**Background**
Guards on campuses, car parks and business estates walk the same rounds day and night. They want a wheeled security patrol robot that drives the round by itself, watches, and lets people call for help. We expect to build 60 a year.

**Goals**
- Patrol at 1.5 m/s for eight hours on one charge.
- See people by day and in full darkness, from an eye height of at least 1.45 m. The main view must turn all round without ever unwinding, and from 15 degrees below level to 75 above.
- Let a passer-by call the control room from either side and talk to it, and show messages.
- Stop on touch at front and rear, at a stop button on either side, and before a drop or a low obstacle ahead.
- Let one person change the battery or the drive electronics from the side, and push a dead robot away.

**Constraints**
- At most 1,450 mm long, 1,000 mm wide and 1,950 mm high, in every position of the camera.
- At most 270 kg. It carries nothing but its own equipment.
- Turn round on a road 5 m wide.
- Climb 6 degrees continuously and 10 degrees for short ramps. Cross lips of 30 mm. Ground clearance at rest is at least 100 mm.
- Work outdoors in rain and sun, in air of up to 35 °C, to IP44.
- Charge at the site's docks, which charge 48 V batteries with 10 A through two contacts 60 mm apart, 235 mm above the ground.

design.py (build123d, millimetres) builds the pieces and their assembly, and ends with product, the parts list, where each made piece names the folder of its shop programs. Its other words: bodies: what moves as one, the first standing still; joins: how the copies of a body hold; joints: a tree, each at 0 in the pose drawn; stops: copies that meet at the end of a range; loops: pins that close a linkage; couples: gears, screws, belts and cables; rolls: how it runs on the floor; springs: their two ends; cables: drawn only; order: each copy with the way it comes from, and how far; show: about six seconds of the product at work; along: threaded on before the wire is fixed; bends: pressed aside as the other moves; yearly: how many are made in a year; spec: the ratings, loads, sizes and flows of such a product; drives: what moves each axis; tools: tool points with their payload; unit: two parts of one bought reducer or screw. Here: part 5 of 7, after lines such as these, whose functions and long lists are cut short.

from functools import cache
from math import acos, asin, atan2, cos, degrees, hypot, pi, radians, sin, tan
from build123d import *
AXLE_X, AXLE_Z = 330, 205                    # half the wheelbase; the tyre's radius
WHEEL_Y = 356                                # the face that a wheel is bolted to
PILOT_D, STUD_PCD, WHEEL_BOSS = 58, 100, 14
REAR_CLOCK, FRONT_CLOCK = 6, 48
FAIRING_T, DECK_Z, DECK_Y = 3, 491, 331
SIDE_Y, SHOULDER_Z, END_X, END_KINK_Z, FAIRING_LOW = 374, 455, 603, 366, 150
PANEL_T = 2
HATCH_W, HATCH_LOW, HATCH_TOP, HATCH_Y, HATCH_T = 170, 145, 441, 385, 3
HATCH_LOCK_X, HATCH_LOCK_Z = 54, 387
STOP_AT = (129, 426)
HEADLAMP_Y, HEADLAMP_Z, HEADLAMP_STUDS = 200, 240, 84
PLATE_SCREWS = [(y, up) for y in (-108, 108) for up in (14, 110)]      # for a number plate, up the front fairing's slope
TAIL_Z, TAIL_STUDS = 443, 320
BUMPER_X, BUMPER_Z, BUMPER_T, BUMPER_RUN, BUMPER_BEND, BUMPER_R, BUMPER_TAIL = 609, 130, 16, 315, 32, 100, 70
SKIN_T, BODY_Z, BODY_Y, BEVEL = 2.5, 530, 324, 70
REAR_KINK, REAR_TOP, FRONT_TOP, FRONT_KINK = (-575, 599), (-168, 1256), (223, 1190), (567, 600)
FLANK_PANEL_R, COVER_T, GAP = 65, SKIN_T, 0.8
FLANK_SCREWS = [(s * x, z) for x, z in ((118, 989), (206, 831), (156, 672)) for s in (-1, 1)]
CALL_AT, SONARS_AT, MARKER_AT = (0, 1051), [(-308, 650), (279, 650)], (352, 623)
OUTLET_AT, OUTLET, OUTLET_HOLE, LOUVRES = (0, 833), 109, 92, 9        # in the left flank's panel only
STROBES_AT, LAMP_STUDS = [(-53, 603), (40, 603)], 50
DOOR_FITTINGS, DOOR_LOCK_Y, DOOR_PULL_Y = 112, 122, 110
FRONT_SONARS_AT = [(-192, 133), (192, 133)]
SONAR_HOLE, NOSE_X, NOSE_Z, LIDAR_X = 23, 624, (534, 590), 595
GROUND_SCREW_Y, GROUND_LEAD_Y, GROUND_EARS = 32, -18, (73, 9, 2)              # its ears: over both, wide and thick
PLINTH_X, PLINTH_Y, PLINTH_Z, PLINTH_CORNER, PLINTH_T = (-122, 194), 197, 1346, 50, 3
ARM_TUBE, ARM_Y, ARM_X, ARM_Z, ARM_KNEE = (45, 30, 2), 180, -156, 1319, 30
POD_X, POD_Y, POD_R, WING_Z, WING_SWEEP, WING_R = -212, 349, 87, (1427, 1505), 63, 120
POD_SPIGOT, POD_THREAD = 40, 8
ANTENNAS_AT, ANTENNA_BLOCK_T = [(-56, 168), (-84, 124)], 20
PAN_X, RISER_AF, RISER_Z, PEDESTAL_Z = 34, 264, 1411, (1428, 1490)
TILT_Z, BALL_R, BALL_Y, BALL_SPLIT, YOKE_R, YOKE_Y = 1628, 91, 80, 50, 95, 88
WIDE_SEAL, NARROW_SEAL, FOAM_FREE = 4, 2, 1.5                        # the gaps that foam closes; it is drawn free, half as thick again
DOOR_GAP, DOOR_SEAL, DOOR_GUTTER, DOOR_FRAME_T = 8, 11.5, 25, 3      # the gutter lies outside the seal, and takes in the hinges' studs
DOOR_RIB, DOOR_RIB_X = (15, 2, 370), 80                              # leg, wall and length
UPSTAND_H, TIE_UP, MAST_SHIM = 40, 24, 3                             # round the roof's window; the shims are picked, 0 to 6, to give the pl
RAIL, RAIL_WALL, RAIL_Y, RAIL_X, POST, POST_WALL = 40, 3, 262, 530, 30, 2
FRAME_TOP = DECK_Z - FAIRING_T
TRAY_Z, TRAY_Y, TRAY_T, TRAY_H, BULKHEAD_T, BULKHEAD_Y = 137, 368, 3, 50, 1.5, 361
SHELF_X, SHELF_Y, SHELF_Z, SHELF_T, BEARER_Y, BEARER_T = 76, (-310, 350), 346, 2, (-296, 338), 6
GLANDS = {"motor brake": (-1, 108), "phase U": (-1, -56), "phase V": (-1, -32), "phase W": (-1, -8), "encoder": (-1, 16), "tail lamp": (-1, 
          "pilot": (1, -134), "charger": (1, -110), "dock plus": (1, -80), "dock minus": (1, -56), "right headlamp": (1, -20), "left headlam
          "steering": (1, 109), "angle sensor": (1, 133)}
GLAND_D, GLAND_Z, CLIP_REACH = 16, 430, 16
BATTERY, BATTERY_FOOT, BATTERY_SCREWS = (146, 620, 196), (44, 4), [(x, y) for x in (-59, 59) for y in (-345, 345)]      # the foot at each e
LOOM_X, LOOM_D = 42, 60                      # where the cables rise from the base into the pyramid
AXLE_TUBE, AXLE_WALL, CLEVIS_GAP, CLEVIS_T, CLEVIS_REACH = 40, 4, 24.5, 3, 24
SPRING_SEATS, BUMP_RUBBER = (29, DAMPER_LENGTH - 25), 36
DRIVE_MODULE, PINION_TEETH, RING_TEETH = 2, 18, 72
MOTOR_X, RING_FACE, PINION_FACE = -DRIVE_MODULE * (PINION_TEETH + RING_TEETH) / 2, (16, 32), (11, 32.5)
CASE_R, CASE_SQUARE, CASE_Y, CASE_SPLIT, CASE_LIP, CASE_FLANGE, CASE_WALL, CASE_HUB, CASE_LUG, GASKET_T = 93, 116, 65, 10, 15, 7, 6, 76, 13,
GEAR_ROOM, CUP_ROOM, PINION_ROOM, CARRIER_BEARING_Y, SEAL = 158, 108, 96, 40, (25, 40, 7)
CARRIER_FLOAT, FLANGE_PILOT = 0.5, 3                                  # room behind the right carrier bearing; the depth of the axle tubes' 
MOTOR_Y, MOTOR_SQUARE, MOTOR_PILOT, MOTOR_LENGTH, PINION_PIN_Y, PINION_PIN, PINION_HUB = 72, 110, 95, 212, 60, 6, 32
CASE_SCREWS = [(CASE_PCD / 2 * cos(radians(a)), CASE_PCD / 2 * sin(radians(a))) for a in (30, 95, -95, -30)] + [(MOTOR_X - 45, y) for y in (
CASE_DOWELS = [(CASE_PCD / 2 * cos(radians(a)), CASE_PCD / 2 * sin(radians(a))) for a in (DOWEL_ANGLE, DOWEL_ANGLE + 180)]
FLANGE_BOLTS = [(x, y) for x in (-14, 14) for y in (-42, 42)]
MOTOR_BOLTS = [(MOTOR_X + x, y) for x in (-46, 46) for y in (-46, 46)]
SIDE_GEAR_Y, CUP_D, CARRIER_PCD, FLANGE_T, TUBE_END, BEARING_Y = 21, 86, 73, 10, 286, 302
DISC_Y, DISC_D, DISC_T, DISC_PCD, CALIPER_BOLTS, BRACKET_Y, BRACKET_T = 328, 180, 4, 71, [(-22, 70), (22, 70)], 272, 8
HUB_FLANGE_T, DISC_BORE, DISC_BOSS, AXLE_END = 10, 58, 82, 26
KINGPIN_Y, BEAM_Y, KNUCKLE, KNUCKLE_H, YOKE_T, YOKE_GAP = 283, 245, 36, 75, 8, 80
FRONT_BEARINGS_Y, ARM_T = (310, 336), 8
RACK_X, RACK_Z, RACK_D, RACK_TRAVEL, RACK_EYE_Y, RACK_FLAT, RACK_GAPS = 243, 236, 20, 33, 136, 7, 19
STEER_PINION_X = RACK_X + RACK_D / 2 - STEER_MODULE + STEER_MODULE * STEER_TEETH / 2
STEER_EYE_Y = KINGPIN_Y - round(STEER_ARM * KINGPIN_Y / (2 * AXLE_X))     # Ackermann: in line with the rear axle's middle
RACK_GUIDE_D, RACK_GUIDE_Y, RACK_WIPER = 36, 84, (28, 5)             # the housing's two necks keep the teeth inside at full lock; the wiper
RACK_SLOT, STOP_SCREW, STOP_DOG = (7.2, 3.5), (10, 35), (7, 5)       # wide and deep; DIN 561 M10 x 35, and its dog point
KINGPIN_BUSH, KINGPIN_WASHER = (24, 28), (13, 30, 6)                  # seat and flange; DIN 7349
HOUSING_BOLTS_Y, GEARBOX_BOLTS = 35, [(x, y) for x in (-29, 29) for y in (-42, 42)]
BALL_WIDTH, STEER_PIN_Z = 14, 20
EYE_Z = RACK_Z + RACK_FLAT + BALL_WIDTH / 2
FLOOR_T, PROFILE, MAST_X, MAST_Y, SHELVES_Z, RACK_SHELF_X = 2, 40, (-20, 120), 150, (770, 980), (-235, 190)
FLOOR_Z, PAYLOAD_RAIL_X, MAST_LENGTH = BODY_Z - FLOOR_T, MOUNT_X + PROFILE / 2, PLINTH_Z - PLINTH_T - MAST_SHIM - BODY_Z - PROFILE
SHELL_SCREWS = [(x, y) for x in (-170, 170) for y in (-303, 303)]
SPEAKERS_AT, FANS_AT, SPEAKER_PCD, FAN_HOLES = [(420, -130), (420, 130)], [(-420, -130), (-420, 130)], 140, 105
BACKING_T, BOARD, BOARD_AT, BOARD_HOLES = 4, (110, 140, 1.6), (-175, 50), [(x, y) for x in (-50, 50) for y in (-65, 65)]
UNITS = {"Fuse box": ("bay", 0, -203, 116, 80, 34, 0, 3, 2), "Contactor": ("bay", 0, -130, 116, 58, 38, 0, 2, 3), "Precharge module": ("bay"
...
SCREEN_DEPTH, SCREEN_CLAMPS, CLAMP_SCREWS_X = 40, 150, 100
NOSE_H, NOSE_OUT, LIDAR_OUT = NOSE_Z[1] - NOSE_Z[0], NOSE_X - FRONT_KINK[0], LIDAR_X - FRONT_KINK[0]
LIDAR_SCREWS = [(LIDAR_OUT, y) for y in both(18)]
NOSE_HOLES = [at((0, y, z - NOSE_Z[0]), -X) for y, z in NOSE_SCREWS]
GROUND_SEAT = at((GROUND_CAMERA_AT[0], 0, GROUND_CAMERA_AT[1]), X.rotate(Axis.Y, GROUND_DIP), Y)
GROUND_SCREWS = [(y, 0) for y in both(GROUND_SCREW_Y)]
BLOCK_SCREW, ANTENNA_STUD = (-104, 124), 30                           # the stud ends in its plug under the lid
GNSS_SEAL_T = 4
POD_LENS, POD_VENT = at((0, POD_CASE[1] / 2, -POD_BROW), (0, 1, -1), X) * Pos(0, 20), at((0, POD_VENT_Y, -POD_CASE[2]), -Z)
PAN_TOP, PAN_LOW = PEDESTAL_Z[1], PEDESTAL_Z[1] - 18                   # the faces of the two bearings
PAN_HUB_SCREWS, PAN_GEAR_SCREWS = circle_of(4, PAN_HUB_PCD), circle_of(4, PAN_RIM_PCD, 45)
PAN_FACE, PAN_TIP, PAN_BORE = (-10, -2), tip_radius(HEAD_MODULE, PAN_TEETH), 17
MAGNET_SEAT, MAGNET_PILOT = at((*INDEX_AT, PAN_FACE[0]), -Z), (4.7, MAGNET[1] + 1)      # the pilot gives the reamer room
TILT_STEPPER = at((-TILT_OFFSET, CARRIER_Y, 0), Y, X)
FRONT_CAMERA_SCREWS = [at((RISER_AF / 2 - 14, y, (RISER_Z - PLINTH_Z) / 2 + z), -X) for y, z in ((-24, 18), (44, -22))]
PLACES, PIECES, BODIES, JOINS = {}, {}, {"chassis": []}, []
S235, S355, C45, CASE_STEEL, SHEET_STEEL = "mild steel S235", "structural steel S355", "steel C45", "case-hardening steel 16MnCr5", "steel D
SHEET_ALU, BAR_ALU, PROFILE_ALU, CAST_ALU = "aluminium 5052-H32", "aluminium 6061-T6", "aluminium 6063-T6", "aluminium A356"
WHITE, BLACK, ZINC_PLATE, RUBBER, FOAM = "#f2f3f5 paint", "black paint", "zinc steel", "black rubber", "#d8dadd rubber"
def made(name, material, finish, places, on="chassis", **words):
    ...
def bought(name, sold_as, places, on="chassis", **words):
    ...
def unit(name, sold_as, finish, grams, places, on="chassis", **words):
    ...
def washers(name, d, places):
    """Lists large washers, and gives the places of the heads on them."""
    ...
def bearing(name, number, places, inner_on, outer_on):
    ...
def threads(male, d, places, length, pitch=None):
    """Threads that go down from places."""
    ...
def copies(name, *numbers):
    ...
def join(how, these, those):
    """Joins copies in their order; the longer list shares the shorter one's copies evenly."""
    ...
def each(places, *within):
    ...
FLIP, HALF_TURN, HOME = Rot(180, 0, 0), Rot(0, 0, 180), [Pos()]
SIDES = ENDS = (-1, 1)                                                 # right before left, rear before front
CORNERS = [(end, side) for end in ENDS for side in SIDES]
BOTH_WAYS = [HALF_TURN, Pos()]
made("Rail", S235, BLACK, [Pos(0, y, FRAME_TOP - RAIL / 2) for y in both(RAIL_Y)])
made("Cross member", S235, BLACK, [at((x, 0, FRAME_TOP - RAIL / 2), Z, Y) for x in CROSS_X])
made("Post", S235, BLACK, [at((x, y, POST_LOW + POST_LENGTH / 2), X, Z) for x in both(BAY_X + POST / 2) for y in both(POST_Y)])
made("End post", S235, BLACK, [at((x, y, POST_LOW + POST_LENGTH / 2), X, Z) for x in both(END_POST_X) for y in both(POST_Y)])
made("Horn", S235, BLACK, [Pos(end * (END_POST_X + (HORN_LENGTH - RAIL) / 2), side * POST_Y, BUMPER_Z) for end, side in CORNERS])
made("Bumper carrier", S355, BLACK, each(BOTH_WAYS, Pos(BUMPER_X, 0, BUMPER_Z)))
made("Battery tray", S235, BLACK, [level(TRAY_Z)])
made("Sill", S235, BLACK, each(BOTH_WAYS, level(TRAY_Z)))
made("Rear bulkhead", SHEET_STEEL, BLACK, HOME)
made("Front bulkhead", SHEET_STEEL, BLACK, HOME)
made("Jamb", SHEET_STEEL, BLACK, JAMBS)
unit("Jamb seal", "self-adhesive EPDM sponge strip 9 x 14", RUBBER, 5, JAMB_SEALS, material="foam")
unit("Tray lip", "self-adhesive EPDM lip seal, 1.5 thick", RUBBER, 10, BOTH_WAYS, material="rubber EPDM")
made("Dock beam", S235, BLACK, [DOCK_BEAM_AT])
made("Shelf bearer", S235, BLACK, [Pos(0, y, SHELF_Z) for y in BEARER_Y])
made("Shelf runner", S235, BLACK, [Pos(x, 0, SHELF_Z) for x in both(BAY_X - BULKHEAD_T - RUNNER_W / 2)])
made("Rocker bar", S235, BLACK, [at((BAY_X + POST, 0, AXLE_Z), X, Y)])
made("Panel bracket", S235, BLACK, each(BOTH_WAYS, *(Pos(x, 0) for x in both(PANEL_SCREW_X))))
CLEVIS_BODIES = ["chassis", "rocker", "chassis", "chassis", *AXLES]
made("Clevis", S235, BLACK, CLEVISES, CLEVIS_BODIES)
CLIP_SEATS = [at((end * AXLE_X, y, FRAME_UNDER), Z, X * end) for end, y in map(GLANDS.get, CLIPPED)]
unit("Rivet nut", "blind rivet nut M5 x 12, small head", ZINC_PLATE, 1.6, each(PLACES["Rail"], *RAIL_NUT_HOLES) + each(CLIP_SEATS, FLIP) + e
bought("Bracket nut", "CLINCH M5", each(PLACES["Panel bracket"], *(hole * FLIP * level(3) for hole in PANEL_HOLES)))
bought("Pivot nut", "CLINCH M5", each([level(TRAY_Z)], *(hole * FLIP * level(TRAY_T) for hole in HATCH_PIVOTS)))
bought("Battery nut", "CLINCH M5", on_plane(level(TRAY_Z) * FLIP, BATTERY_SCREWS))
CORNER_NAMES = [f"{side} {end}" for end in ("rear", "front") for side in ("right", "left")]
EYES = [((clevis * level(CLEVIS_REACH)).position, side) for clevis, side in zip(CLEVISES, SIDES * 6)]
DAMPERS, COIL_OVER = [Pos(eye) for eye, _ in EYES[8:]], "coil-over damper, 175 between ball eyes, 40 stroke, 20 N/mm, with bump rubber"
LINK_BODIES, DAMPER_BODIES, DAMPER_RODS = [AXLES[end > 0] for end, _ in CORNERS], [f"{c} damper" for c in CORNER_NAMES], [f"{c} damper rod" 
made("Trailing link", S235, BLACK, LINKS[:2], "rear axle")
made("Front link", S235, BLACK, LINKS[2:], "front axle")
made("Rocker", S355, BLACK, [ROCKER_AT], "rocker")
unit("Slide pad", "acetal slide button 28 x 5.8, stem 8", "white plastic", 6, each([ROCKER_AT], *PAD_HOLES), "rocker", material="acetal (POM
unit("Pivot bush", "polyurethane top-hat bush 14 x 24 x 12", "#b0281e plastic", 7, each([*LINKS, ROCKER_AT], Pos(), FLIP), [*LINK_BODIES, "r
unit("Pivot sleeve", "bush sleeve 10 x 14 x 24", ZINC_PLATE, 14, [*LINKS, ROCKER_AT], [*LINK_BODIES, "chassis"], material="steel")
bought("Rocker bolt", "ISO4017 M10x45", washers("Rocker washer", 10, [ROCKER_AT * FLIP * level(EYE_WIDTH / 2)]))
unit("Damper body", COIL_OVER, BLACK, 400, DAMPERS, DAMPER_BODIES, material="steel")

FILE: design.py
unit("Damper rod", COIL_OVER, "chrome", 210, DAMPERS, DAMPER_RODS, material="steel")
unit("Damper ball", COIL_OVER, "steel", 20, [at(eye, Y) for eye, _ in EYES[4:]], CLEVIS_BODIES[2:], material="steel")
unit("Bump rubber", COIL_OVER, RUBBER, 20, each(DAMPERS, level(SPRING_SEATS[1] - 6)), DAMPER_RODS, material="rubber NR")
unit("Road spring", COIL_OVER, "#c0281e paint", 320, each(DAMPERS, level(SPRING_SEATS[0])), DAMPER_BODIES, material="spring steel")
bought("Eye bolt", "ISO4017 M10x45", [at(eye - Y * side * CLEVIS_HALF, -Y * side) for eye, side in EYES], CLEVIS_BODIES)
bought("Eye nut", "ISO10511 M10", [at(eye + Y * side * CLEVIS_HALF, Y * side) for eye, side in EYES], CLEVIS_BODIES)
join("weld", copies("Clevis", 3, 4), "Rocker")
join("press", "Slide pad", "Rocker")
join("press", "Pivot bush", copies("Trailing link") + copies("Front link") + copies("Rocker"))
join("press", copies("Pivot sleeve")[:4], copies("Pivot bush")[:8])

# ---------------------------------------------------------------- wheels and brakes
WHEEL_BODIES, KNUCKLES = [f"{c} wheel" for c in CORNER_NAMES], ["right knuckle", "left knuckle"]
WHEELS = [at((end * AXLE_X, side * WHEEL_Y, AXLE_Z), Y * side, X) * Rot(0, 0, -side * (FRONT_CLOCK if end > 0 else REAR_CLOCK)) for end, side in CORNERS]
SHAFTS = each(WHEELS, level(-WHEEL_Y))
unit("Wheel", "cast alloy wheel 10 x 2.50, 4 x 100, bore 58.1, with valve", "aluminium", 2300, WHEELS, WHEEL_BODIES, material="aluminium A356", inside=BLACK)
unit("Tyre", "tubeless tyre 3.00-10", "#26282c rubber", 2100, WHEELS, WHEEL_BODIES, material="rubber")
unit("Hub cap", "push-in centre cap 58", "chrome", 25, WHEELS, WHEEL_BODIES, material="ABS")
unit("Wheel stud", "knurled wheel stud M10 x 34", ZINC_PLATE, 26, each(WHEELS, *on_plane(FLIP, STUDS, HUB_FLANGE_T)), WHEEL_BODIES, material="steel", threads=threads(True, 10, [level(-12)], 22))
bought("Wheel nut", "DIN1587 M10", each(WHEELS, *on_plane(level(WHEEL_BOSS), STUDS)), WHEEL_BODIES, finish="chrome")
AXLE_ENDS, AXLE_END_BODIES = each(SHAFTS[:2], level(REAR_NUT_Y)) + each(SHAFTS[2:], level(FRONT_NUT_Y)), [*WHEEL_BODIES[:2], *KNUCKLES]
unit("Axle washer", "hardened washer ISO 7092 M16", ZINC_PLATE, 8, AXLE_ENDS, AXLE_END_BODIES, material="steel")
bought("Axle nut", "ISO10511 M16x1.5", each(AXLE_ENDS, level(AXLE_WASHER[2])), AXLE_END_BODIES)
REAR_ARMS, FRONT_ARMS = ([at((end * AXLE_X, 0, AXLE_Z), Y * side, way * side) for side in SIDES] for end, way in zip(ENDS, (-X, Z)))      # y points to the caliper
CALIPER_BODIES, CALIPER_TAPS = ["rear axle", "rear axle", *KNUCKLES], on_plane(at((0, 0, 0), -Z, -X), CALIPER_BOLTS)
made("Brake disc", "stainless steel 420", "stainless steel", each(SHAFTS, level(DISC_Y)), WHEEL_BODIES)
bought("Disc screw", "ISO4762 M6x12", each(SHAFTS, *on_plane(FLIP, DISC_SCREWS, -DISC_Y)), WHEEL_BODIES)
unit("Caliper", "hydraulic brake caliper for 180 x 4 discs, with pads", BLACK, 520, each(REAR_ARMS + FRONT_ARMS, level(CALIPER_Y)), CALIPER_BODIES, material="aluminium", threads=threads(False, 8, CALIPER_TAPS, 16))
bought("Caliper bolt", "ISO4762 M8x20", each(REAR_ARMS + FRONT_ARMS, *(level(BRACKET_Y) * tap for tap in CALIPER_TAPS)), CALIPER_BODIES)
join("press", "Tyre", "Wheel")                                         # its air holds the beads on their seats
join("press", "Hub cap", "Wheel")                                      # it holds by sprung fingers

# ---------------------------------------------------------------- rear axle
REAR = at((-AXLE_X, 0, AXLE_Z), Y, X)
MOTOR_AT, REAR_WHEELS, SPIDERS = REAR * Pos(MOTOR_X, 0), WHEEL_BODIES[:2], ["spider 1", "spider 2"]
CARRIER_AT, ROTOR_AT = REAR * Rot(0, 0, -REAR_CLOCK), MOTOR_AT * Rot(0, 0, (180 + REAR_CLOCK * RING_TEETH % 360) / PINION_TEETH)
SPIDER_AXES = [CARRIER_AT * at((0, 0, 0), X * end, Y) for end in ENDS]
DRIVE_MOTOR = "brushless servo gearmotor 48 V 800 W with 3:1 planetary stage, 333 rpm, 22 Nm, with encoder and a holding brake with hand release"
DIFFERENTIAL, LEVER_AT = "bevel planetary differential gear set, module 3, 16 and 10 teeth, case-hardened", MOTOR_AT * level(MOTOR_Y + MOTOR_LENGTH) * Rot(0, 0, 135)
made("Gear case", CAST_ALU, "aluminium", [REAR], "rear axle")
made("Gear cover", CAST_ALU, "aluminium", [REAR], "rear axle")
made("Case gasket", "card", "#5d7f5a card", [REAR * level(CASE_SPLIT)], "rear axle")
bought("Case dowel", "ISO2338 6x20", on_plane(REAR, CASE_DOWELS, CASE_SPLIT - 11), "rear axle")
bought("Case screw", "ISO4762 M6x30", on_plane(REAR * FLIP, CASE_SCREWS, CASE_LIP - CASE_SPLIT), "rear axle")
unit("Shaft seal", "lip seal 25 x 40 x 7 NBR", RUBBER, 9, each(REAR_ARMS, level(CASE_Y - FLANGE_PILOT - SEAL[2])), "rear axle", material="rubber NBR")
made("Axle flange", S235, BLACK, each(REAR_ARMS, level(CASE_Y)), "rear axle")
made("Axle tube", S235, BLACK, [Pos(-AXLE_X, side * (TUBE_END - AXLE_TUBE_LENGTH / 2), AXLE_Z) * Rot(0, 0, 90) for side in SIDES], "rear axle")
made("Caliper bracket", S235, BLACK, each(REAR_ARMS, level(BRACKET_Y)), "rear axle")
made("Bearing housing", S355, BLACK, each(REAR_ARMS, level(TUBE_END)), "rear axle")
bought("Flange bolt", "ISO4762 M8x25", each(REAR_ARMS, *on_plane(FLIP, FLANGE_BOLTS, -CARRIER_BEARING_Y - 9)), "rear axle")
made("Carrier cup", C45, "blackened steel", [CARRIER_AT], "differential")
made("Ring gear", "alloy steel 42CrMo4", "blackened steel", [CARRIER_AT], "differential")
bought("Ring bolt", "ISO4762 M6x20", on_plane(CARRIER_AT, RING_BOLTS, RING_FACE[1]), "differential")
unit("Spider pin", "ISO8734 12x80", "steel", 71, [CARRIER_AT * at((-40, 0, 0), X)], "differential", material="bearing steel 100Cr6")      # hardened and ground: the spiders turn on it
bought("Spider pin screw", "ISO4026 M5x12", [CARRIER_AT * SPIDER_LOCK * level(-3.04)], "differential")
unit("Spider gear", DIFFERENTIAL, "steel", 31, SPIDER_AXES, SPIDERS, material="steel")
unit("Spider washer", "spherical thrust washer 12 x 21 x 1, radius 30", "bronze", 2, SPIDER_AXES, "differential", material="phosphor bronze")
unit("Side washer", "thrust washer 30 x 45 x 1", "bronze", 8, REAR_ARMS, "differential", material="phosphor bronze")
unit("Side gear", DIFFERENTIAL, "steel", 170, SHAFTS[:2], REAR_WHEELS, material="steel")
bearing("Carrier bearing", "6908", each(REAR_ARMS, level(CARRIER_BEARING_Y)), "differential", "rear axle")
made("Drive pinion", CASE_STEEL, "blackened steel", [ROTOR_AT], "drive rotor")
unit("Pinion pin", f"ISO8752 {PINION_PIN}x{PINION_HUB}", "blackened steel", 4.5, [ROTOR_AT * PINION_PIN_HOLE * level(-PINION_HUB)], "drive rotor", material="spring steel")
unit("Pinion bearing", "needle roller bearing HK1512", "steel", 11, [MOTOR_AT * level(PINION_END)], "rear axle", material="bearing steel 100Cr6")
unit("Drive motor", DRIVE_MOTOR, BLACK, 6400, [MOTOR_AT * level(MOTOR_Y)], "rear axle", material="aluminium")
unit("Drive rotor", DRIVE_MOTOR, "steel", 2400, [ROTOR_AT * level(MOTOR_Y)], "drive rotor", material="steel")
unit("Brake lever", DRIVE_MOTOR, "#c0281e paint", 80, [LEVER_AT], "brake lever", material="steel")
bought("Motor bolt", "ISO4762 M8x25", on_plane(REAR, MOTOR_BOLTS, MOTOR_Y + 12), "rear axle")
made("Half shaft", "alloy steel 42CrMo4", "blackened steel", SHAFTS[:2], REAR_WHEELS, threads=threads(True, 16, [level(REAR_NUT_Y + AXLE_END)], AXLE_END - 1))
bearing("Rear bearing", "6204", each(REAR_ARMS, level(BEARING_Y)), REAR_WHEELS, "rear axle")
unit("Circlip", "circlip DIN 472 47 x 1.75", "blackened steel", 7, each(REAR_ARMS, level(CLIP_Y)), "rear axle", material="spring steel", flexible=True)
made("Rear hub", C45, "blackened steel", WHEELS[:2], REAR_WHEELS)
for part in ("Axle flange", "Caliper bracket", "Bearing housing", "Trailing link", copies("Clevis", 9, 10)):
    join("weld", part, "Axle tube")
HALVES = ["Gear case-1", "Gear cover-1"]
for part, seat in (("Shaft seal", HALVES), ("Carrier bearing outer ring", HALVES), ("Carrier bearing inner ring", ["Carrier cup-1", "Ring gear-1"]), ("Case dowel", "Gear case"),
                   ("Pinion pin", "Drive pinion"), ("Pinion bearing", "Gear case"),
                   ("Rear bearing inner ring", "Half shaft"), ("Rear bearing outer ring", "Bearing housing")):
    join("press", part, seat)
join("snap", "Circlip", "Bearing housing")

# ---------------------------------------------------------------- front axle and steering
TIE_RODS, FRONT_WHEELS = ["right tie rod", "left tie rod"], WHEEL_BODIES[2:]
KINGPINS = [at((AXLE_X, side * KINGPIN_Y, AXLE_Z), Z, X * side) for side in SIDES]
HOUSING_AT, RACK_AT = Pos(STEER_PINION_X, 0, RACK_Z), Pos(RACK_X, 0, RACK_Z)
INNER_EYES, OUTER_EYES = ([at((RACK_X, side * y, EYE_Z), Z, Y * side * way) for side in SIDES] for y, way in ((RACK_EYE_Y, 1), (STEER_EYE_Y, -1)))
TIE_ROD, STEERING_MOTOR, ROD_END = STEER_EYE_Y - RACK_EYE_Y, "steering servo motor 48 V 200 W with 20:1 worm stage, 9 Nm, absolute angle sensor, and a sealed rear shaft end with hexagon 8", "rod end SI10, female M10"
made("Axle beam", S235, BLACK, [Pos(AXLE_X, 0, AXLE_Z) * Rot(0, 0, 90)], "front axle")
made("Kingpin yoke", S235, BLACK, KINGPINS, "front axle")
made("Kingpin", C45, "blackened steel", KINGPINS, "front axle", threads=threads(True, 12, [level(KINGPIN_NECK - 3)], KINGPIN_NECK - 3 - KINGPIN_END))
unit("Kingpin washer", "thick washer DIN 7349 M12", ZINC_PLATE, 27, each(KINGPINS, FLIP * level(YOKE_HALF)), "front axle", material="steel")
bought("Kingpin nut", "ISO10511 M12", each(PLACES["Kingpin washer"], level(KINGPIN_WASHER[2])), "front axle")
made("Knuckle", S355, BLACK, KINGPINS, KNUCKLES)
made("Stub axle", S355, BLACK, each(KINGPINS, STUB_SEAT), KNUCKLES, threads=threads(True, 16, [level(FRONT_NUT_Y + AXLE_END - STUB_Y)], AXLE_END + 1))
made("Steering arm", S235, BLACK, [at((AXLE_X, side * KINGPIN_Y, EYE_Z - (BALL_WIDTH + ARM_T) / 2), Z * side, X) for side in SIDES], KNUCKLES)
made("Knuckle bracket", S235, BLACK, each(FRONT_ARMS, level(BRACKET_Y)), KNUCKLES)
unit("Kingpin bush", "flanged bronze bush 20 x 24 x 20", "bronze", 27, each(KINGPINS, level(KNUCKLE_H / 2), FLIP * level(KNUCKLE_H / 2)), KNUCKLES, material="sintered bronze")
made("Front hub", C45, "blackened steel", WHEELS[2:], FRONT_WHEELS)
bearing("Front bearing", "6204", each(SHAFTS[2:], *map(level, FRONT_BEARINGS_Y)), KNUCKLES, FRONT_WHEELS)
made("Hub spacer", C45, "blackened steel", each(SHAFTS[2:], level(FRONT_BEARINGS_Y[1] - SPACER_LENGTH)), KNUCKLES)
made("Steering housing", BAR_ALU, "aluminium", [HOUSING_AT], "front axle")
bought("Housing bolt", "ISO4762 M8x20", each([HOUSING_AT], *(tap * level(AXLE_WALL) for tap in HOUSING_TAPS)), "front axle")
unit("Rack bush", "bronze bush 20 x 24 x 20", "bronze", 22, each(each([HOUSING_AT], *RACK_MOUTHS), level(-RACK_WIPER[1])), "front axle", material="sintered bronze")
made("Rack", C45, "chrome", [RACK_AT], "rack")
unit("Rack stop screw", "hexagon screw with dog point DIN 561 M10 x 35", ZINC_PLATE, 25, [HOUSING_AT * STOP_SCREW_AT], "front axle", material="steel", threads=threads(True, STOP_SCREW[0], [level(0)], STOP_SCREW[1] - STOP_DOG[1]))
unit("Rack seal", "rod wiper seal 20 x 28 x 5 NBR", RUBBER, 2, each([HOUSING_AT], *RACK_MOUTHS), "front axle", material="rubber NBR")
made("Steering pinion", CASE_STEEL, "blackened steel", [HOUSING_AT], "steering pinion")
unit("Steering pin", "ISO8752 4x22", "blackened steel", 1.4, [HOUSING_AT * at((-11, 0, STEER_PIN_Z), X)], "steering pinion", material="spring steel")
unit("Steering bearing", "needle roller bearing HK1010", "steel", 4, [HOUSING_AT * level(STEER_END)], "front axle", material="bearing steel 100Cr6")
unit("Steering motor", STEERING_MOTOR, "dark grey paint", 2300, [HOUSING_AT * level(HOUSING_TOP)], "front axle", material="aluminium")
unit("Steering output", STEERING_MOTOR, "steel", 220, [HOUSING_AT * level(HOUSING_TOP)], "steering pinion", material="steel")
bought("Gearbox bolt", "ISO4762 M6x16", on_plane(HOUSING_AT, GEARBOX_BOLTS, HOUSING_TOP + 6), "front axle")
unit("Rod end", ROD_END, ZINC_PLATE, 62, INNER_EYES + OUTER_EYES, TIE_RODS * 2, material="steel", threads=threads(False, 10, [at((ROD_END_REACH, 0, 0), X)], ROD_END_THREAD))
unit("Rod end ball", ROD_END, "steel", 14, INNER_EYES + OUTER_EYES, ["rack", "rack", *KNUCKLES], material="steel")
bought("Tie rod", "ROD M10x60", each(INNER_EYES, at((TIE_ROD / 2 + 30, 0, 0), X)), TIE_RODS)
bought("Tie rod nut", "ISO4035 M10", each(INNER_EYES + OUTER_EYES, at((ROD_END_REACH, 0, 0), X)), TIE_RODS * 2)
bought("Rack bolt", "ISO4762 M10x30", each(INNER_EYES, level(BALL_WIDTH / 2)), "rack")
bought("Arm bolt", "ISO4762 M10x35", each(OUTER_EYES, level(BALL_WIDTH / 2)), KNUCKLES)
bought("Arm nut", "ISO10511 M10", each(OUTER_EYES, FLIP * level(BALL_WIDTH / 2 + ARM_T)), KNUCKLES)
for part, base in (("Kingpin yoke", "Axle beam"), ("Front link", "Axle beam"), (copies("Clevis", 11, 12), "Axle beam"), ("Stub axle", "Knuckle"), ("Steering arm", "Knuckle"), ("Knuckle bracket", "Knuckle")):
    join("weld", part, base)
for part, seat in (("Kingpin bush", "Knuckle"), ("Front bearing outer ring", "Front hub"), ("Rack bush", "Steering housing"), ("Steering pin", "Steering pinion"),
                   ("Steering bearing", "Steering housing"), ("Rack seal", "Steering housing"), ("Wheel stud", copies("Rear hub") + copies("Front hub"))):
    join("press", part, seat)

# ---------------------------------------------------------------- the base's skin and fittings
HATCHES, STUD_NUT_FACE = ["right hatch", "left hatch"], FLIP * level(FAIRING_T)
STOPS_AT = [at((STOP_AT[0], side * (SIDE_Y - PANEL_T), STOP_AT[1]), Y * side, X * -side) for side in SIDES]
made("Front fairing", "ABS", WHITE, HOME)
made("Rear fairing", "ABS", WHITE, [HALF_TURN])
made("Right panel", SHEET_ALU, WHITE, [HALF_TURN])
made("Left panel", SHEET_ALU, WHITE, HOME)
made("Deck", SHEET_ALU, WHITE, [level(DECK_Z)])
unit("Deck seal", "self-adhesive EPDM sponge strip 7 x 10", RUBBER, 4, each(PLACES["Deck"], *BOTH_WAYS), material="foam")
join("glue", "Deck seal", "Deck")
bought("Deck screw", "ISO7380 M5x16", washers("Fairing washer", 5, each(BOTH_WAYS, *on_plane(level(DECK_Z), FAIRING_SCREWS))) + on_plane(level(DECK_Z), DECK_SCREWS), finish=WHITE)
bought("Panel screw", "ISO7380 M5x8", each(PLACES["Panel bracket"], *(hole * level(PANEL_T) for hole in PANEL_HOLES)), finish=WHITE)
bought("Foot nut", "CLINCH M4", each(PLACES["Sill"], *on_plane(level(PANEL_T), SILL_HOLES)))
bought("Foot screw", "ISO7380 M4x8", each(PLACES["Sill"], *(Pos(x, y, -TRAY_T) * FLIP for x, y in SILL_HOLES)))
made("Right leg block", "PA12", "white plastic", BOTH_WAYS)
made("Left leg block", "PA12", "white plastic", BOTH_WAYS)
bought("Leg screw", "TAPPING 2.9x9.5", [at((end * LEG_SCREW[0], side * (SIDE_Y - PANEL_T), LEG_SCREW[1]), Y * -side) for end, side in CORNERS])
unit("Deck grommet", "rubber grommet 60 x 3", RUBBER, 6, [Pos(LOOM_X, 0, DECK_Z)], material="rubber EPDM")
unit("Loom collar", "rubber bellows 72 x 38", RUBBER, 35, PLACES["Deck grommet"], material="rubber EPDM")
HATCH_COPIES = ["Hatch-1", "Window hatch-1"]
made("Hatch", SHEET_ALU, WHITE, [HALF_TURN], HATCHES[0])
made("Window hatch", SHEET_ALU, WHITE, HOME, HATCHES[1])
unit("Hatch window", "self-adhesive inspection window 78 x 40, smoked", "#33363b plastic", 11, [HATCH_WINDOW_AT], HATCHES[1], material="PC")
join("glue", "Hatch window", "Window hatch")
unit("Hatch pivot", "shoulder screw M5, shoulder 8 x 5", "stainless steel", 6, each([level(TRAY_Z)], *HATCH_PIVOTS), material="stainless steel 304", threads=threads(True, 5, [level(0)], 6))
unit("Hatch edging", "EPDM edge clip with steel core and sponge lip, for 2 mm sheet", RUBBER, 150, BOTH_WAYS, material="rubber EPDM")
made("Cam keeper", "PA12", "white plastic", each(BOTH_WAYS, *(at((end * HATCH_W / 2, SIDE_Y - PANEL_T, HATCH_LOCK_Z), -Y, X * end) for end in ENDS)))
made("Stop cup", "PA12", WHITE, STOPS_AT)
bought("Cup screw", "TAPPING 2.9x9.5", each(STOPS_AT, *on_plane(level(PANEL_T), STOP_SCREWS)))
unit("Stop button", "emergency stop button 22 mm, two NC contacts, 24 V 3 A, IP67 front and back, with potted lead", "#c0281e plastic", 45, each(STOPS_AT, level(-CUP_DEPTH)), material="PA6", threads=threads(True, BUTTON_D, [level(0)], 16, 1))
unit("Headlamp", "LED headlamp 12 V 10 W, IP67", "black plastic", 240, HEADLAMPS, material="PC", inside="chrome", threads=threads(True, 5, [Pos(x, 0) for x in both(HEADLAMP_STUDS / 2)], 11))
unit("Tail lamp", "LED tail lamp bar 12 V 4 W, IP67", "#b3161b plastic", 190, [HALF_TURN * TAIL_AT], material="PC", threads=threads(True, 5, [Pos(x, 0) for x in both(TAIL_STUDS / 2)], 11))
bought("Base lamp nut", "ISO10511 M5", each(PLACES["Tail lamp"], *on_plane(STUD_NUT_FACE, [(x, 0) for x in both(TAIL_STUDS / 2)])) + each(HEADLAMPS, *on_plane(STUD_NUT_FACE, [(x, 0) for x in both(HEADLAMP_STUDS / 2)])))
bought("Number plate screw", "ISO7380 M4x10", on_plane(END_SLOPE, PLATE_SCREWS))
bought("Number plate nut", "ISO10511 M4", each(PLACES["Number plate screw"], STUD_NUT_FACE))
made("Charge recess", "PA12", BLACK, [RECESS_BACK])
bought("Recess screw", "TAPPING 4.2x16", on_plane(RECESS_AT, RECESS_SCREWS))
bought("Dock screw", "ISO7380 M5x20", each([DOCK_BEAM_AT], *(hole * level(DOCK_GRIP) for hole in DOCK_HOLES)))
unit("Charge inlet", "charging inlet 60 V 15 A, two poles and a pilot, IP67", "black plastic", 40, on_plane(RECESS_BACK, [INLET_AT], -RECESS_DEPTH), material="PA6", threads=threads(True, BUTTON_D, [level(0)], 16, 1))
unit("Dock contact", "dock contact block 60 V 15 A", "brass", 85, on_plane(RECESS_BACK, CONTACTS_AT, -RECESS_DEPTH), material="brass", threads=threads(True, 5, [level(0)], 13))
bought("Contact nut", "ISO10511 M5", each(PLACES["Dock contact"], FLIP * level(3)))
unit("Safety edge", "safety edge with 8k2 contact strip, 24 V, lead out of its back", "#232a33 rubber", 1100, PLACES["Bumper carrier"], material="rubber EPDM", threads=threads(False, 6, [place * level(-BUMPER_T) for place in BUMPER_SCREWS], 13))
bought("Bumper screw", "ISO4762 M6x25", each(PLACES["Bumper carrier"], *BUMPER_SCREWS))
join("clamp", "Hatch edging", ["Right panel-1", "Left panel-1"])
join("snap", "Deck grommet", "Deck")
join("glue", "Loom collar", "Deck")
join("glue", "Cam keeper", ["Right panel-1", "Left panel-1"])
join("press", "Foot nut", ["Right panel-1", "Left panel-1"])
for part in ("Right leg block", "Left leg block"):
    join("glue", part, ["Rear fairing-1", "Front fairing-1"])

# ---------------------------------------------------------------- battery and electric units
unit("Battery", "lithium iron phosphate battery 48 V 60 Ah, IP67, with a drilled foot at each end, protection board, thermistors, charge counter on CAN, and two fused charging inputs, each with voltage sensing and a blocking diode", "#27405e paint", 26500, [level(TRAY_Z + TRAY_T)], material="steel")
bought("Battery screw", "ISO4762 M5x10", on_plane(level(TRAY_Z + TRAY_T + BATTERY_FOOT[1]), BATTERY_SCREWS))
# Seals keep the wheels' spray out of the bay, and it drains at its corners. What stands in it is sealed in itself, plugs included.
for name, sold_as, finish, grams in (
        ("Motor controller", "servo drive 48 V, 25 A rated, 60 A peak, CAN, with two-channel safe torque off, IP65", "aluminium", 1200),
        ("Contactor", "DC contactor 48 V 100 A, 24 V coil, with mirror contact, in an IP67 housing", "black plastic", 450),
        ("Precharge module", "precharge module 48 V: relay, 33 ohm 25 W resistor, and a 24 V coil output that waits for the link voltage, IP67", "aluminium", 140),
        ("Plug box", "feed-through connector box 80 V, fifteen keyed sockets, three of them for 60 A, IP67", "black plastic", 260),
        ("Fuse box", "distribution box 80 V with main switch, minus bar and fuses of 60, 20 and 20 A, IP65", "black plastic", 420),
        ("Safety relay", "two-channel safety relay 24 V, inputs for stop buttons, safety edges, interlock and contactor feedback, four safe outputs, IP67", "#e2b714 plastic", 220),
        ("Chassis controller", "drive-by-wire controller 48 V, CAN, with 15 A steering driver and 24 V output, IP67", "aluminium", 650), ("Brake actuator", "electro-hydraulic brake actuator 24 V 60 W, two circuits, IP67", "dark grey paint", 1400),
        ("Converter 24 V", "DC-DC converter 48 V to 24 V, 15 A", "aluminium", 850), ("Converter 12 V", "DC-DC converter 48 V to 12 V, 15 A", "aluminium", 850), ("Fuse block", "fuse block, 12 V and 24 V, thirteen fused ways", "black plastic", 300),
        ("Amplifier", "intercom amplifier 24 V 2 x 20 W, with microphone input", BLACK, 480), ("Computer", "fanless vehicle computer 24 V 60 W", "dark grey paint", 3600), ("Video recorder", "mobile video recorder 12 V 10 W", BLACK, 900),
        ("Network switch", "Ethernet switch, eight ports, 24 V 8 W, with 30 W of PoE", "#27405e paint", 620), ("Router", "4G and Wi-Fi router 12 V 6 W", BLACK, 340), ("Satellite receiver", "two-antenna RTK receiver 12 V 3 W", "aluminium", 300),
        ("Inertial unit", "inertial unit 5 V 0.5 W", "#d9731a paint", 70), ("Lidar interface", "lidar interface box, 12 V and Ethernet", "black plastic", 90)):
    unit(name, sold_as, finish, grams, [LEVELS[UNITS[name][0]] * Pos(*UNITS[name][1:3])], material="PA6" if "plastic" in finish else "aluminium")
made("Bay shelf", SHEET_ALU, "aluminium", [level(SHELF_Z)])
bought("Bay shelf screw", "ISO4762 M6x8", each(PLACES["Shelf bearer"], level(SHELF_T)))
for where, (sheet_name, thickness) in zip(LEVELS, (("Bay shelf", SHELF_T), ("Floor", FLOOR_T), ("Lower shelf", SHELF_T), ("Upper shelf", SHELF_T), ("Rear bulkhead", BULKHEAD_T))):
    bought(f"{where.title()} unit stud", "STUD M4x10", on_plane(LEVELS[where], unit_screws(where), -thickness))
    bought(f"{where.title()} unit nut", "ISO10511 M4", on_plane(LEVELS[where], unit_screws(where), 2))
    join("press", f"{where.title()} unit stud", [f"{sheet_name}-1"])

unit("Cable clip", "screw-mount cable clip with tie", "black plastic", 1.5, CLIP_SEATS, material="PA6")
bought("Clip screw", "ISO7380 M5x12", each(CLIP_SEATS, FLIP * level(2)))
UNDER_TRAY, UNDER_BEAM = each(PLACES["Battery tray"], *TRAY_CLIPS), each(PLACES["Axle beam"], *BEAM_CLIPS)
unit("Hose clip", "rubber-lined P-clip DIN 3016, 5 x 9", ZINC_PLATE, 3, UNDER_TRAY + UNDER_BEAM, ["chassis", "chassis", "front axle"], material="steel")
bought("Hose clip stud", "STUD M4x10", each(UNDER_TRAY, level(-TRAY_T)))
bought("Hose clip nut", "ISO10511 M4", each(UNDER_TRAY, level(HOSE_CLIP[1])))
bought("Hose clip screw", "ISO4762 M4x8", each(UNDER_BEAM, level(HOSE_CLIP[1])), "front axle")      # with thread lock
join("press", "Hose clip stud", "Battery tray")
bought("Gland", "GLAND M12", each([LIDAR_GLAND, GROUND_GLAND], level(-SKIN_T) * FLIP))
unit("Large gland", "split cable gland M16 x 1.5, for leads with their plugs on", "black plastic", 7, list(map(gland_place, GLANDS)), material="PA6", threads=threads(True, GLAND_D, [level(0)], 8, 1.5))
for name, d, grams, places in (("Gland nut", 12, 1, each([*PLACES["Gland"], MICROPHONE_AT], FLIP * level(SKIN_T))), ("Large gland nut", GLAND_D, 1.5, each(PLACES["Large gland"], FLIP * level(BULKHEAD_T)))):
    unit(name, f"gland lock nut M{d} x 1.5", "black plastic", grams, places, material="PA6", threads=threads(False, d, [level(5)], 5, 1.5))

# ---------------------------------------------------------------- upper frame
RAILS_Z, BOARD_Z = BODY_Z + PROFILE / 2, SHELVES_Z[1] - SHELF_T + 10
made("Floor", SHEET_STEEL, BLACK, [level(BODY_Z)])
unit("Floor grommet", "rubber grommet 60 x 2", RUBBER, 6, [Pos(LOOM_X, 0, BODY_Z)], material="rubber EPDM")
unit("Body mount", "rubber mount 50 x 40, M10 female at both ends", RUBBER, 160, on_plane(level(FRAME_TOP), MOUNTS), material="rubber NR", threads=threads(False, 10, [level(FLOOR_Z - FRAME_TOP), FLIP], 15))
bought("Upper mount bolt", "ISO4762 M10x55", washers("Mount washer", 10, on_plane(level(BODY_Z + PROFILE), MOUNTS)))
bought("Lower mount bolt", "ISO4762 M10x16", on_plane(level(FRAME_TOP - RAIL_WALL) * FLIP, MOUNTS))
made("Payload rail", PROFILE_ALU, "aluminium", [Pos(0, y, RAILS_Z) for y in both(RAIL_Y)])
bought("Rail screw", "ISO4762 M6x30", on_plane(level(FLOOR_Z) * FLIP, RAIL_SCREWS))
for name, turn in zip(("Rear skirt seal", "Front skirt seal"), BOTH_WAYS):
    unit(name, "self-adhesive EPDM sponge strip 12 x 6", RUBBER, 16, [level(BODY_Z) * turn], material="foam")
    join("glue", name, "Floor")
made("Mast foot", PROFILE_ALU, "aluminium", [at((x, 0, RAILS_Z), Z, Y) for x in MAST_X])
made("Mast post", PROFILE_ALU, "aluminium", [at((x, y, MAST_MIDDLE), -X, Z) for x, y in MAST_POSTS])
bought("Profile bolt", "ISO7380 M8x60", washers("Profile washer", 8, [at((x, side * (RAIL_Y + PROFILE / 2), RAILS_Z), Y * side) for x in MAST_X for side in SIDES]) + on_plane(level(FLOOR_Z) * FLIP, MAST_POSTS))
made("Lower shelf", SHEET_STEEL, ZINC_PLATE, [level(SHELVES_Z[0])])
made("Upper shelf", SHEET_ALU, "aluminium", [level(SHELVES_Z[1])])
bought("Shelf screw", "ISO4762 M6x30", [at((x, side * (SHELF_HALF - SHELF_T), z - SHELF_SCREW_DOWN), -Y * side) for z in SHELVES_Z for x in MAST_X for side in SIDES])
unit("Speaker", "waterproof speaker 130 mm, 8 ohm 20 W", "black plastic", 650, on_plane(level(BODY_Z), SPEAKERS_AT), material="PP")
bought("Speaker stud", "STUD M4x12", each(PLACES["Speaker"], *on_plane(level(-FLOOR_T), SPEAKER_SCREWS)))
bought("Speaker nut", "ISO10511 M4", each(PLACES["Speaker"], *on_plane(level(3), SPEAKER_SCREWS)))
unit("Fan", "filter fan 120 mm with finger guard, 12 V 3 W", "black plastic", 160, on_plane(level(BODY_Z), FANS_AT), material="PBT-GF30")
bought("Fan stud", "STUD M4x35", each(PLACES["Fan"], *on_plane(level(-FLOOR_T), FAN_SCREWS)))
bought("Fan nut", "ISO10511 M4", each(PLACES["Fan"], *on_plane(level(25), FAN_SCREWS)))
made("Lamp board", "FR4", "#1c6b3a plastic", [Pos(*BOARD_AT, BOARD_Z)])
bought("Board post", "STANDOFF M3x10", on_plane(level(SHELVES_Z[1] - SHELF_T), BOARD_POSTS))
bought("Board screw", "ISO4762 M3x8", on_plane(level(BOARD_Z + BOARD[2]), BOARD_POSTS))
join("snap", "Floor grommet", "Floor")
for part, base in (("Board post", "Upper shelf"), ("Speaker stud", "Floor"), ("Fan stud", "Floor")):
    join("press", part, base)

# ---------------------------------------------------------------- pyramid: TIG-welded, ground and painted
FLANKS, FLANK_COPIES, INSIDE = [flank_place(side, 0, 0) for side in SIDES], ["Right flank-1", "Left flank-1"], FLIP * level(SKIN_T)
HINGES = [DOOR_AT * Pos(HINGE_X, up) for up in both(DOOR_FITTINGS)]
DOOR_LOCKS, BASE_LOCKS = [DOOR_AT * Pos(DOOR_LOCK_Y, up) for up in both(DOOR_FITTINGS)], each(BOTH_WAYS, *HATCH_LOCKS)
LOCKS = [f"{hatch} lock {n}" for hatch in HATCHES for n in (1, 2)] + ["door lock 1", "door lock 2"]
WING_LOCK, KEY_LOCK, DOOR_HINGE = "quarter-turn cam lock 19 mm with wing knob and detent", "quarter-turn cam lock 19 mm with key and detent", "stud-mounted hinge 50 x 44"
LOCK_THREAD, CAM_THREAD = threads(True, LOCK_D, [level(0)], LOCK_DEPTH - 2, 1), threads(False, 5, [FLIP * level(LOCK_DEPTH + CAM_T - 0.3)], 9.7)
LAMP_THREADS = threads(True, 4, [Pos(x, 0) for x in both(LAMP_STUDS / 2)], 11)
SONARS = [flank_place(side, *spot) for side in SIDES for spot in SONARS_AT] + on_plane(FRONT_SLOPE, FRONT_SONARS_AT) + [place * boss_face(k) for k, place in enumerate(REAR_SONARS)]
NOSE_AT = Pos(FRONT_KINK[0], 0, NOSE_Z[0])
made("Spine", SHEET_ALU, WHITE, HOME)
made("Right flank", SHEET_ALU, WHITE, HOME)
made("Left flank", SHEET_ALU, WHITE, HOME)
made("Upstand", SHEET_ALU, WHITE, each([ROOF_WINDOW], *BOTH_WAYS))
bought("Shell nut", "CLINCH M5", on_plane(level(BODY_Z + SKIN_T), SHELL_SCREWS))
bought("Shell screw", "ISO7380 M5x8", on_plane(level(FLOOR_Z) * FLIP, SHELL_SCREWS))
made("Panel spacer", SHEET_ALU, WHITE, each(FLANKS, level(-FRAME_DEPTH)))
made("Panel frame", SHEET_ALU, WHITE, PLACES["Panel spacer"])
bought("Panel standoff", "STANDOFF M5x8", each(PLACES["Panel frame"], *on_plane(level(-BACKING_T), FLANK_SCREWS)))
made("Panel gasket", "foam", FOAM, PLACES["Panel frame"])
made("Flank panel", SHEET_ALU, WHITE, FLANKS[:1])
made("Vented panel", SHEET_ALU, WHITE, FLANKS[1:])
unit("Outlet grille", "air outlet filter 109 x 109 with louvres, mat and self-adhesive gasket, IP54", "#b4b6ba plastic", 70, [FLANKS[1] * Pos(*OUTLET_AT)], material="ASA")
unit("Capped screw", "cover screw M5 x 10 with sealing washer and white dome cap", "white plastic", 3, each(FLANKS, *on_plane(level(0), FLANK_SCREWS)), material="stainless steel 304", threads=threads(True, 5, [level(0)], 10))
made("Door spacer", SHEET_ALU, WHITE, [DOOR_AT * level(-SKIN_T - DOOR_GAP)])
made("Door frame", SHEET_ALU, WHITE, PLACES["Door spacer"])
unit("Door gasket", "self-adhesive EPDM sponge door seal 10 x 11.5, extra soft", FOAM, 20, PLACES["Door frame"], material="foam")
made("Door", SHEET_ALU, WHITE, [DOOR_AT], "door")
made("Door rib", PROFILE_ALU, "aluminium", [DOOR_AT * at((side * DOOR_RIB_X, 0, -COVER_T), Y * side, X * side) for side in SIDES], "door")
unit("Fixed leaf", DOOR_HINGE, WHITE, 36, HINGES, material="zinc", threads=threads(True, 4, [Pos(-x, y) for x, y in HINGE_STUDS], 9))
unit("Door leaf", DOOR_HINGE, WHITE, 28, HINGES, "door", material="zinc", threads=threads(True, 4, [Pos(x, y) for x, y in HINGE_STUDS], 9))
bought("Hinge nut", "ISO10511 M4", each(HINGES, *on_plane(INSIDE, [(-x, y) for x, y in HINGE_STUDS])) + each(HINGES, *on_plane(FLIP, HINGE_STUDS, COVER_T)), ["chassis", "door"])
unit("Door pull", "push-in finger pull 16 x 80", "white plastic", 5, [DOOR_AT * Pos(DOOR_PULL_Y, 0)], "door", material="ABS")
unit("Hatch lock", WING_LOCK, "chrome", 22, BASE_LOCKS, HATCHES, material="zinc", threads=LOCK_THREAD)
unit("Hatch knob", WING_LOCK, "chrome", 28, BASE_LOCKS, LOCKS[:4], material="zinc", threads=CAM_THREAD)
unit("Hatch cam", "lock cam 42, straight, with ramps", ZINC_PLATE, 14, each(BASE_LOCKS, level(-LOCK_DEPTH)), LOCKS[:4], material="steel")
unit("Door lock", KEY_LOCK, "#dfe1e4 paint", 40, DOOR_LOCKS, "door", material="zinc", threads=LOCK_THREAD)
unit("Door plug", KEY_LOCK, "steel", 16, DOOR_LOCKS, LOCKS[4:], material="zinc", threads=CAM_THREAD)
unit("Door cam", "lock cam 35, cranked, with ramps", ZINC_PLATE, 18, each(DOOR_LOCKS, level(-LOCK_DEPTH)), LOCKS[4:], material="steel")
unit("Lock nut", "panel nut M19 x 1", ZINC_PLATE, 3, each(BASE_LOCKS, FLIP * level(HATCH_T)) + each(DOOR_LOCKS, FLIP * level(COVER_T)), [*HATCHES, "door"], material="steel", threads=threads(False, LOCK_D, [level(3)], 3, 1))
bought("Cam screw", "ISO7380 M5x8", each(BASE_LOCKS + DOOR_LOCKS, FLIP * level(LOCK_DEPTH + CAM_T)), LOCKS)
unit("Red strobe", "LED strobe 12 V 3 W, red, with sealing pad", "#a81c14 plastic", 70, [flank_place(side, *STROBES_AT[side > 0]) for side in SIDES], material="PC", threads=LAMP_THREADS)
unit("Blue strobe", "LED strobe 12 V 3 W, blue, with sealing pad", "#14219c plastic", 70, [flank_place(side, *STROBES_AT[side < 0]) for side in SIDES], material="PC", threads=LAMP_THREADS)
unit("Marker lamp", "LED marker lamp 12 V 1 W, amber behind a smoked lens, with sealing pad", "#2b2622 plastic", 25, [place for side in SIDES for place in (rear_marker(side), flank_place(side, *MARKER_AT))], material="PC", threads=LAMP_THREADS)
bought("Lamp nut", "ISO10511 M4", each(PLACES["Red strobe"] + PLACES["Blue strobe"] + PLACES["Marker lamp"], *on_plane(INSIDE, [(x, 0) for x in both(LAMP_STUDS / 2)])))
unit("Call button", "vandal-proof push button 22 mm with lit ring, 12 V, IP67", "stainless steel", 38, [flank_place(side, *CALL_AT) for side in SIDES], material="stainless steel 304", inside="#15241c plastic", threads=threads(True, BUTTON_D, [level(0)], 16, 1))
unit("Button nut", "panel nut M22 x 1", ZINC_PLATE, 5, each(PLACES["Stop button"] + PLACES["Charge inlet"], FLIP * level(3)) + each(PLACES["Call button"], INSIDE), material="steel", threads=threads(False, BUTTON_D, [level(4)], 4, 1))
made("Upper sonar boss", "PA12", WHITE, REAR_SONARS[:1])
made("Lower sonar boss", "PA12", WHITE, REAR_SONARS[1:])
unit("Sonar sleeve", "rubber sleeve for a 16 mm transducer", RUBBER, 4, SONARS, material="rubber EPDM")
unit("Sonar", "ultrasonic sensor 40 kHz, 12 V 0.3 W, with built-in driver and RS-485", "white plastic", 12, SONARS, material="aluminium")
unit("Screen", "open-frame display 18.5 inch, 24 V 35 W", "#0c1116 plastic", 4600, [SCREEN_AT * level(NARROW_SEAL)], material="glass", threads=threads(False, 4, on_plane(FLIP, [(x, y) for x in both(CLAMP_SCREWS_X) for y in both(SCREEN_CLAMPS)], SCREEN_DEPTH), 10))
made("Screen gasket", "foam", RUBBER, [SCREEN_AT])
made("Screen clamp", SHEET_STEEL, ZINC_PLATE, each(PLACES["Screen"], *(Pos(0, y, -SCREEN_DEPTH - SHELF_T) for y in both(SCREEN_CLAMPS))))
bought("Clamp screw", "ISO4762 M4x10", each(PLACES["Screen clamp"], *(Pos(x, 0) * FLIP for x in both(CLAMP_SCREWS_X))))
made("Nose", "PA12", WHITE, [NOSE_AT])

bought("Nose screw", "TAPPING 4.2x16", each([NOSE_AT], *(hole * level(SKIN_T) for hole in NOSE_HOLES)))
unit("Lidar", "dome lidar 12 V 7 W, with one lead for supply and Ethernet", "#10181c plastic", 180, [NOSE_AT * Pos(LIDAR_OUT, 0, NOSE_H)], material="PC", threads=threads(False, 3, [Pos(0, y) * FLIP for _, y in LIDAR_SCREWS], 8))
bought("Lidar screw", "ISO4762 M3x10", on_plane(NOSE_AT * level(NOSE_H - 4) * FLIP, LIDAR_SCREWS))
unit("Ground camera", "outdoor time-of-flight depth camera, 100 x 60 degrees, 5 V 2 W, with one lead for supply and USB, IP67", "black plastic", 30, [NOSE_AT * GROUND_SEAT], material="PC")
bought("Ground camera screw", "TAPPING 2.9x13", on_plane(NOSE_AT * GROUND_SEAT, GROUND_SCREWS, GROUND_EARS[2]))
unit("Microphone", "waterproof panel microphone M12, 5 V", "black plastic", 9, [MICROPHONE_AT], material="PA6", threads=threads(True, 12, [level(0)], 14, 1.5))
for part, base in ((FLANK_COPIES, "Spine"), ("Panel spacer", FLANK_COPIES), ("Panel frame", "Panel spacer"), ("Door spacer", "Spine"), ("Door frame", "Door spacer"), ("Upstand", "Spine"), (["Upstand-1"], ["Upstand-2"])):
    join("weld", part, base)
for part, base in (("Panel gasket", "Panel frame"), ("Door gasket", "Door frame"), ("Screen gasket", "Spine"), ("Upper sonar boss", "Spine"), ("Lower sonar boss", "Spine"), ("Door pull", "Door"), ("Door rib", "Door"),
                   ("Outlet grille", "Vented panel")):
    join("glue", part, base)
for part, seat in (("Shell nut", FLANK_COPIES * 2), ("Panel standoff", "Panel frame"), ("Sonar", "Sonar sleeve"), (copies("Sonar sleeve")[:4], FLANK_COPIES), (copies("Sonar sleeve")[4:], ["Spine-1", "Spine-1", "Upper sonar boss-1", "Lower sonar boss-1"])):
    join("press", part, seat)

# ---------------------------------------------------------------- mast: plinth, arms and wing, TIG-welded
WING_MIDDLE, ARM_ROOTS = level(sum(WING_Z) / 2), ["Right arm root-1", "Left arm root-1"]
ARMS = [[at(start + Y * side * ARM_Y, end - start, Y.cross(end - start)) for side in SIDES] for start, end in zip(ARM_PATH, ARM_PATH[1:])]
PODS, POD_TOPS = ([pod_place(side, z) for side in SIDES] for z in WING_Z)
POD_CAMERA, BLOCK_TOP = "wide-angle camera, PoE 48 V 4 W", PLINTH_Z + ANTENNA_BLOCK_T
made("Plinth", SHEET_ALU, WHITE, HOME)
made("Plinth gasket", "foam", FOAM, [ROOF])
unit("Plinth grommet", "rubber grommet 44 x 3", RUBBER, 4, [Pos(PAN_X, 0, PLINTH_Z)], material="rubber EPDM")
unit("Vent membrane", "self-adhesive vent membrane 96 on a polyester backing, IP66", "#2b2b2b plastic", 3, [VENT_AT * FLIP * level(PLINTH_T)], material="PET")
made("Right arm root", PROFILE_ALU, WHITE, ARMS[0][:1])
made("Left arm root", PROFILE_ALU, WHITE, ARMS[0][1:])
made("Arm knee", PROFILE_ALU, WHITE, ARMS[1])
made("Arm post", PROFILE_ALU, WHITE, ARMS[2])
made("Wing floor", SHEET_ALU, WHITE, [level(WING_Z[0])])
made("Wing wall", SHEET_ALU, WHITE, [WING_MIDDLE * FLIP, WING_MIDDLE])
made("Wing lid", SHEET_ALU, WHITE, [level(WING_Z[1] - PANEL_T)])
unit("Wing plug", "rubber blanking plug 36 x 2", "#f2f3f5 rubber", 4, [Pos(ARM_X, y, WING_Z[1]) for y in both(ARM_Y)], material="rubber EPDM")
unit("Pod camera", POD_CAMERA, WHITE, 330, PODS, material="aluminium", threads=threads(False, 4, on_plane(level(0), POD_SCREWS), POD_THREAD + 3) + threads(False, 12, [POD_VENT], POD_THREAD + 1, 1.5))
unit("Pod lens", POD_CAMERA, "#0c0c10 plastic", 6, each(PODS, POD_LENS), material="glass")
unit("Pod vent", "breather vent M12 x 1.5, nickel-plated brass, IP68", "chrome", 22, each(PODS, POD_VENT), material="brass", threads=threads(True, 12, [level(0)], POD_THREAD, 1.5))
bought("Pod screw", "ISO4762 M4x12", each(PODS, *on_plane(level(PANEL_T), POD_SCREWS)))
unit("Antenna seal", "antenna seating ring 154 x 110 x 5", "#4c5c78 rubber", 40, POD_TOPS, material="rubber EPDM")
unit("Satellite antenna", "GNSS survey antenna 152 mm, 5 V 0.2 W", "white plastic", 380, each(POD_TOPS, level(GNSS_SEAL_T)), material="ASA", threads=threads(True, 15.88, [level(0)], 16, 2.309))
unit("Antenna nut", "knurled press-in nut 5/8-11", "stainless steel", 16, each(POD_TOPS, FLIP * level(PANEL_T)), material="stainless steel 304", threads=threads(False, 15.88, [level(6)], 6 + PANEL_T, 2.309))
made("Antenna block", SHEET_ALU, WHITE, each([level(PLINTH_Z + ANTENNA_BLOCK_T / 2)], FLIP, Pos()))
bought("Block screw", "ISO4762 M6x16", [Pos(BLOCK_SCREW[0], y, PLINTH_Z - PLINTH_T) * FLIP for y in both(BLOCK_SCREW[1])])
unit("Rod antenna", "glass-fibre antenna, 4G or Wi-Fi, M12 stud", "#5f7694 plastic", 85, on_plane(level(BLOCK_TOP), ANTENNAS), material="PVC", threads=threads(True, 12, [level(0)], ANTENNA_BLOCK_T + 2))
bought("Rear mast bolt", "ISO7380 M8x40", on_plane(level(BLOCK_TOP), MAST_POSTS[:2]), finish=WHITE)
bought("Front mast bolt", "ISO7380 M8x20", on_plane(level(PLINTH_Z), MAST_POSTS[2:]), finish=WHITE)
unit("Mast shim", "shim washers 8.5 x 36, a pack of 3 in leaves of 0.5", "stainless steel", 23, on_plane(level(PLINTH_Z - PLINTH_T - MAST_SHIM), MAST_POSTS), material="stainless steel 304")
unit("Slot nut", "slot nut M6 for slot 8, with spring ball", ZINC_PLATE, 11, MAST_TIES, material="steel", threads=threads(False, 6, [level(-2)], 8))
bought("Tie screw", "ISO4762 M6x16", washers("Outer tie washer", 6, each(washers("Inner tie washer", 6, MAST_TIES), level(SKIN_T))))
for part, base in ((ARM_ROOTS, "Plinth"), ("Arm knee", ARM_ROOTS), ("Arm post", "Arm knee"), ("Arm post", "Wing floor"), ("Wing wall", "Wing floor"), ("Wing wall", "Wing lid"), (["Wing wall-1"], ["Wing wall-2"])):
    join("weld", part, base)
join("glue", "Antenna block", "Plinth")                                # bedded in sealant, and bolted
join("snap", "Plinth grommet", "Plinth")
join("snap", "Wing plug", "Wing lid")
join("glue", "Vent membrane", "Plinth")
join("glue", "Plinth gasket", "Spine")
join("press", "Antenna nut", "Wing lid")

# ---------------------------------------------------------------- camera head
RISER_AT, PLATE_AT, HEAD = (Pos(PAN_X, 0, z) for z in (PLINTH_Z, PAN_PLATE_Z, TILT_Z))
STEPPERS, STEPPER_ROTORS = [PLATE_AT * Pos(-PAN_OFFSET, 0), HEAD * TILT_STEPPER], ["pan rotor", "tilt rotor"]
PINIONS = each(STEPPERS, Rot(0, 0, 180 / STEPPER_TEETH))
STEPPER, SLIP_RING = "NEMA 17 closed-loop stepper motor 24 V 1.5 A, 0.45 Nm, with driver, encoder and an input for its zero", "capsule slip ring 22 mm, 12 ways of 2 A, Ethernet"
made("Riser", "PA12", WHITE, [RISER_AT])
made("Riser gasket", "foam", FOAM, [RISER_AT])
made("Head sleeve", BAR_ALU, "aluminium", on_plane(RISER_AT, HEAD_BOLTS))
bought("Riser seal", "ORING 200x3", [RISER_AT * level(HEAD_SLEEVE_LENGTH - RISER_GROOVE[2] / 2)])
unit("Front camera", "day and night camera module, PoE 48 V 3 W", "black plastic", 70, [RISER_AT], material="PC")
bought("Front camera screw", "TAPPING 2.9x9.5", each([RISER_AT], *(place * level(3) for place in FRONT_CAMERA_SCREWS)))
made("Pedestal", CAST_ALU, WHITE, [Pos(PAN_X, 0, PEDESTAL_Z[0])])
bought("Head bolt", "ISO4762 M6x100", on_plane(RISER_AT * FLIP, HEAD_BOLTS, PLINTH_T))
bearing("Pan bearing", "6808", [Pos(PAN_X, 0, z) for z in (PAN_LOW, PAN_TOP - BEARINGS["6808"][2])], "turret", "chassis")
made("Pan spindle", BAR_ALU, "aluminium", [Pos(PAN_X, 0, PAN_TOP)], "turret")
bought("Spindle screw", "ISO4762 M4x12", on_plane(Pos(PAN_X, 0, PAN_TOP + 5.5) * FLIP, SPINDLE_SCREWS), "turret")

unit("Pan seal", "V-ring seal for 84 mm", RUBBER, 9, PLACES["Pan spindle"], "turret", material="rubber NBR")
made("Pan gear", "acetal (POM)", "white plastic", [Pos(PAN_X, 0, PAN_LOW)], "turret")
made("Pan hub", BAR_ALU, "aluminium", PLACES["Pan gear"], "turret")
made("Race spacer", BAR_ALU, "aluminium", each(PLACES["Pan gear"], level(BEARINGS["6808"][2])), "turret")
bought("Pan hub screw", "ISO4762 M3x16", on_plane(Pos(PAN_X, 0, PAN_LOW + PAN_FACE[0]) * FLIP, PAN_HUB_SCREWS), "turret")
bought("Pan gear screw", "ISO4762 M3x8", on_plane(Pos(PAN_X, 0, PAN_LOW + PAN_FACE[0]) * FLIP, PAN_GEAR_SCREWS), "turret")
unit("Index magnet", "neodymium magnet 5 x 3", "chrome", 0.4, [Pos(PAN_X, 0, PAN_LOW) * MAGNET_SEAT], "turret", material="steel")
made("Pan plate", SHEET_STEEL, ZINC_PLATE, [PLATE_AT])
bought("Index nut", "CLINCH M5", on_plane(PLATE_AT, [INDEX_AT], HEAD_SHEET))
bought("Index lock nut", "ISO4035 M5", [PLATE_AT * Pos(*INDEX_AT) * FLIP])
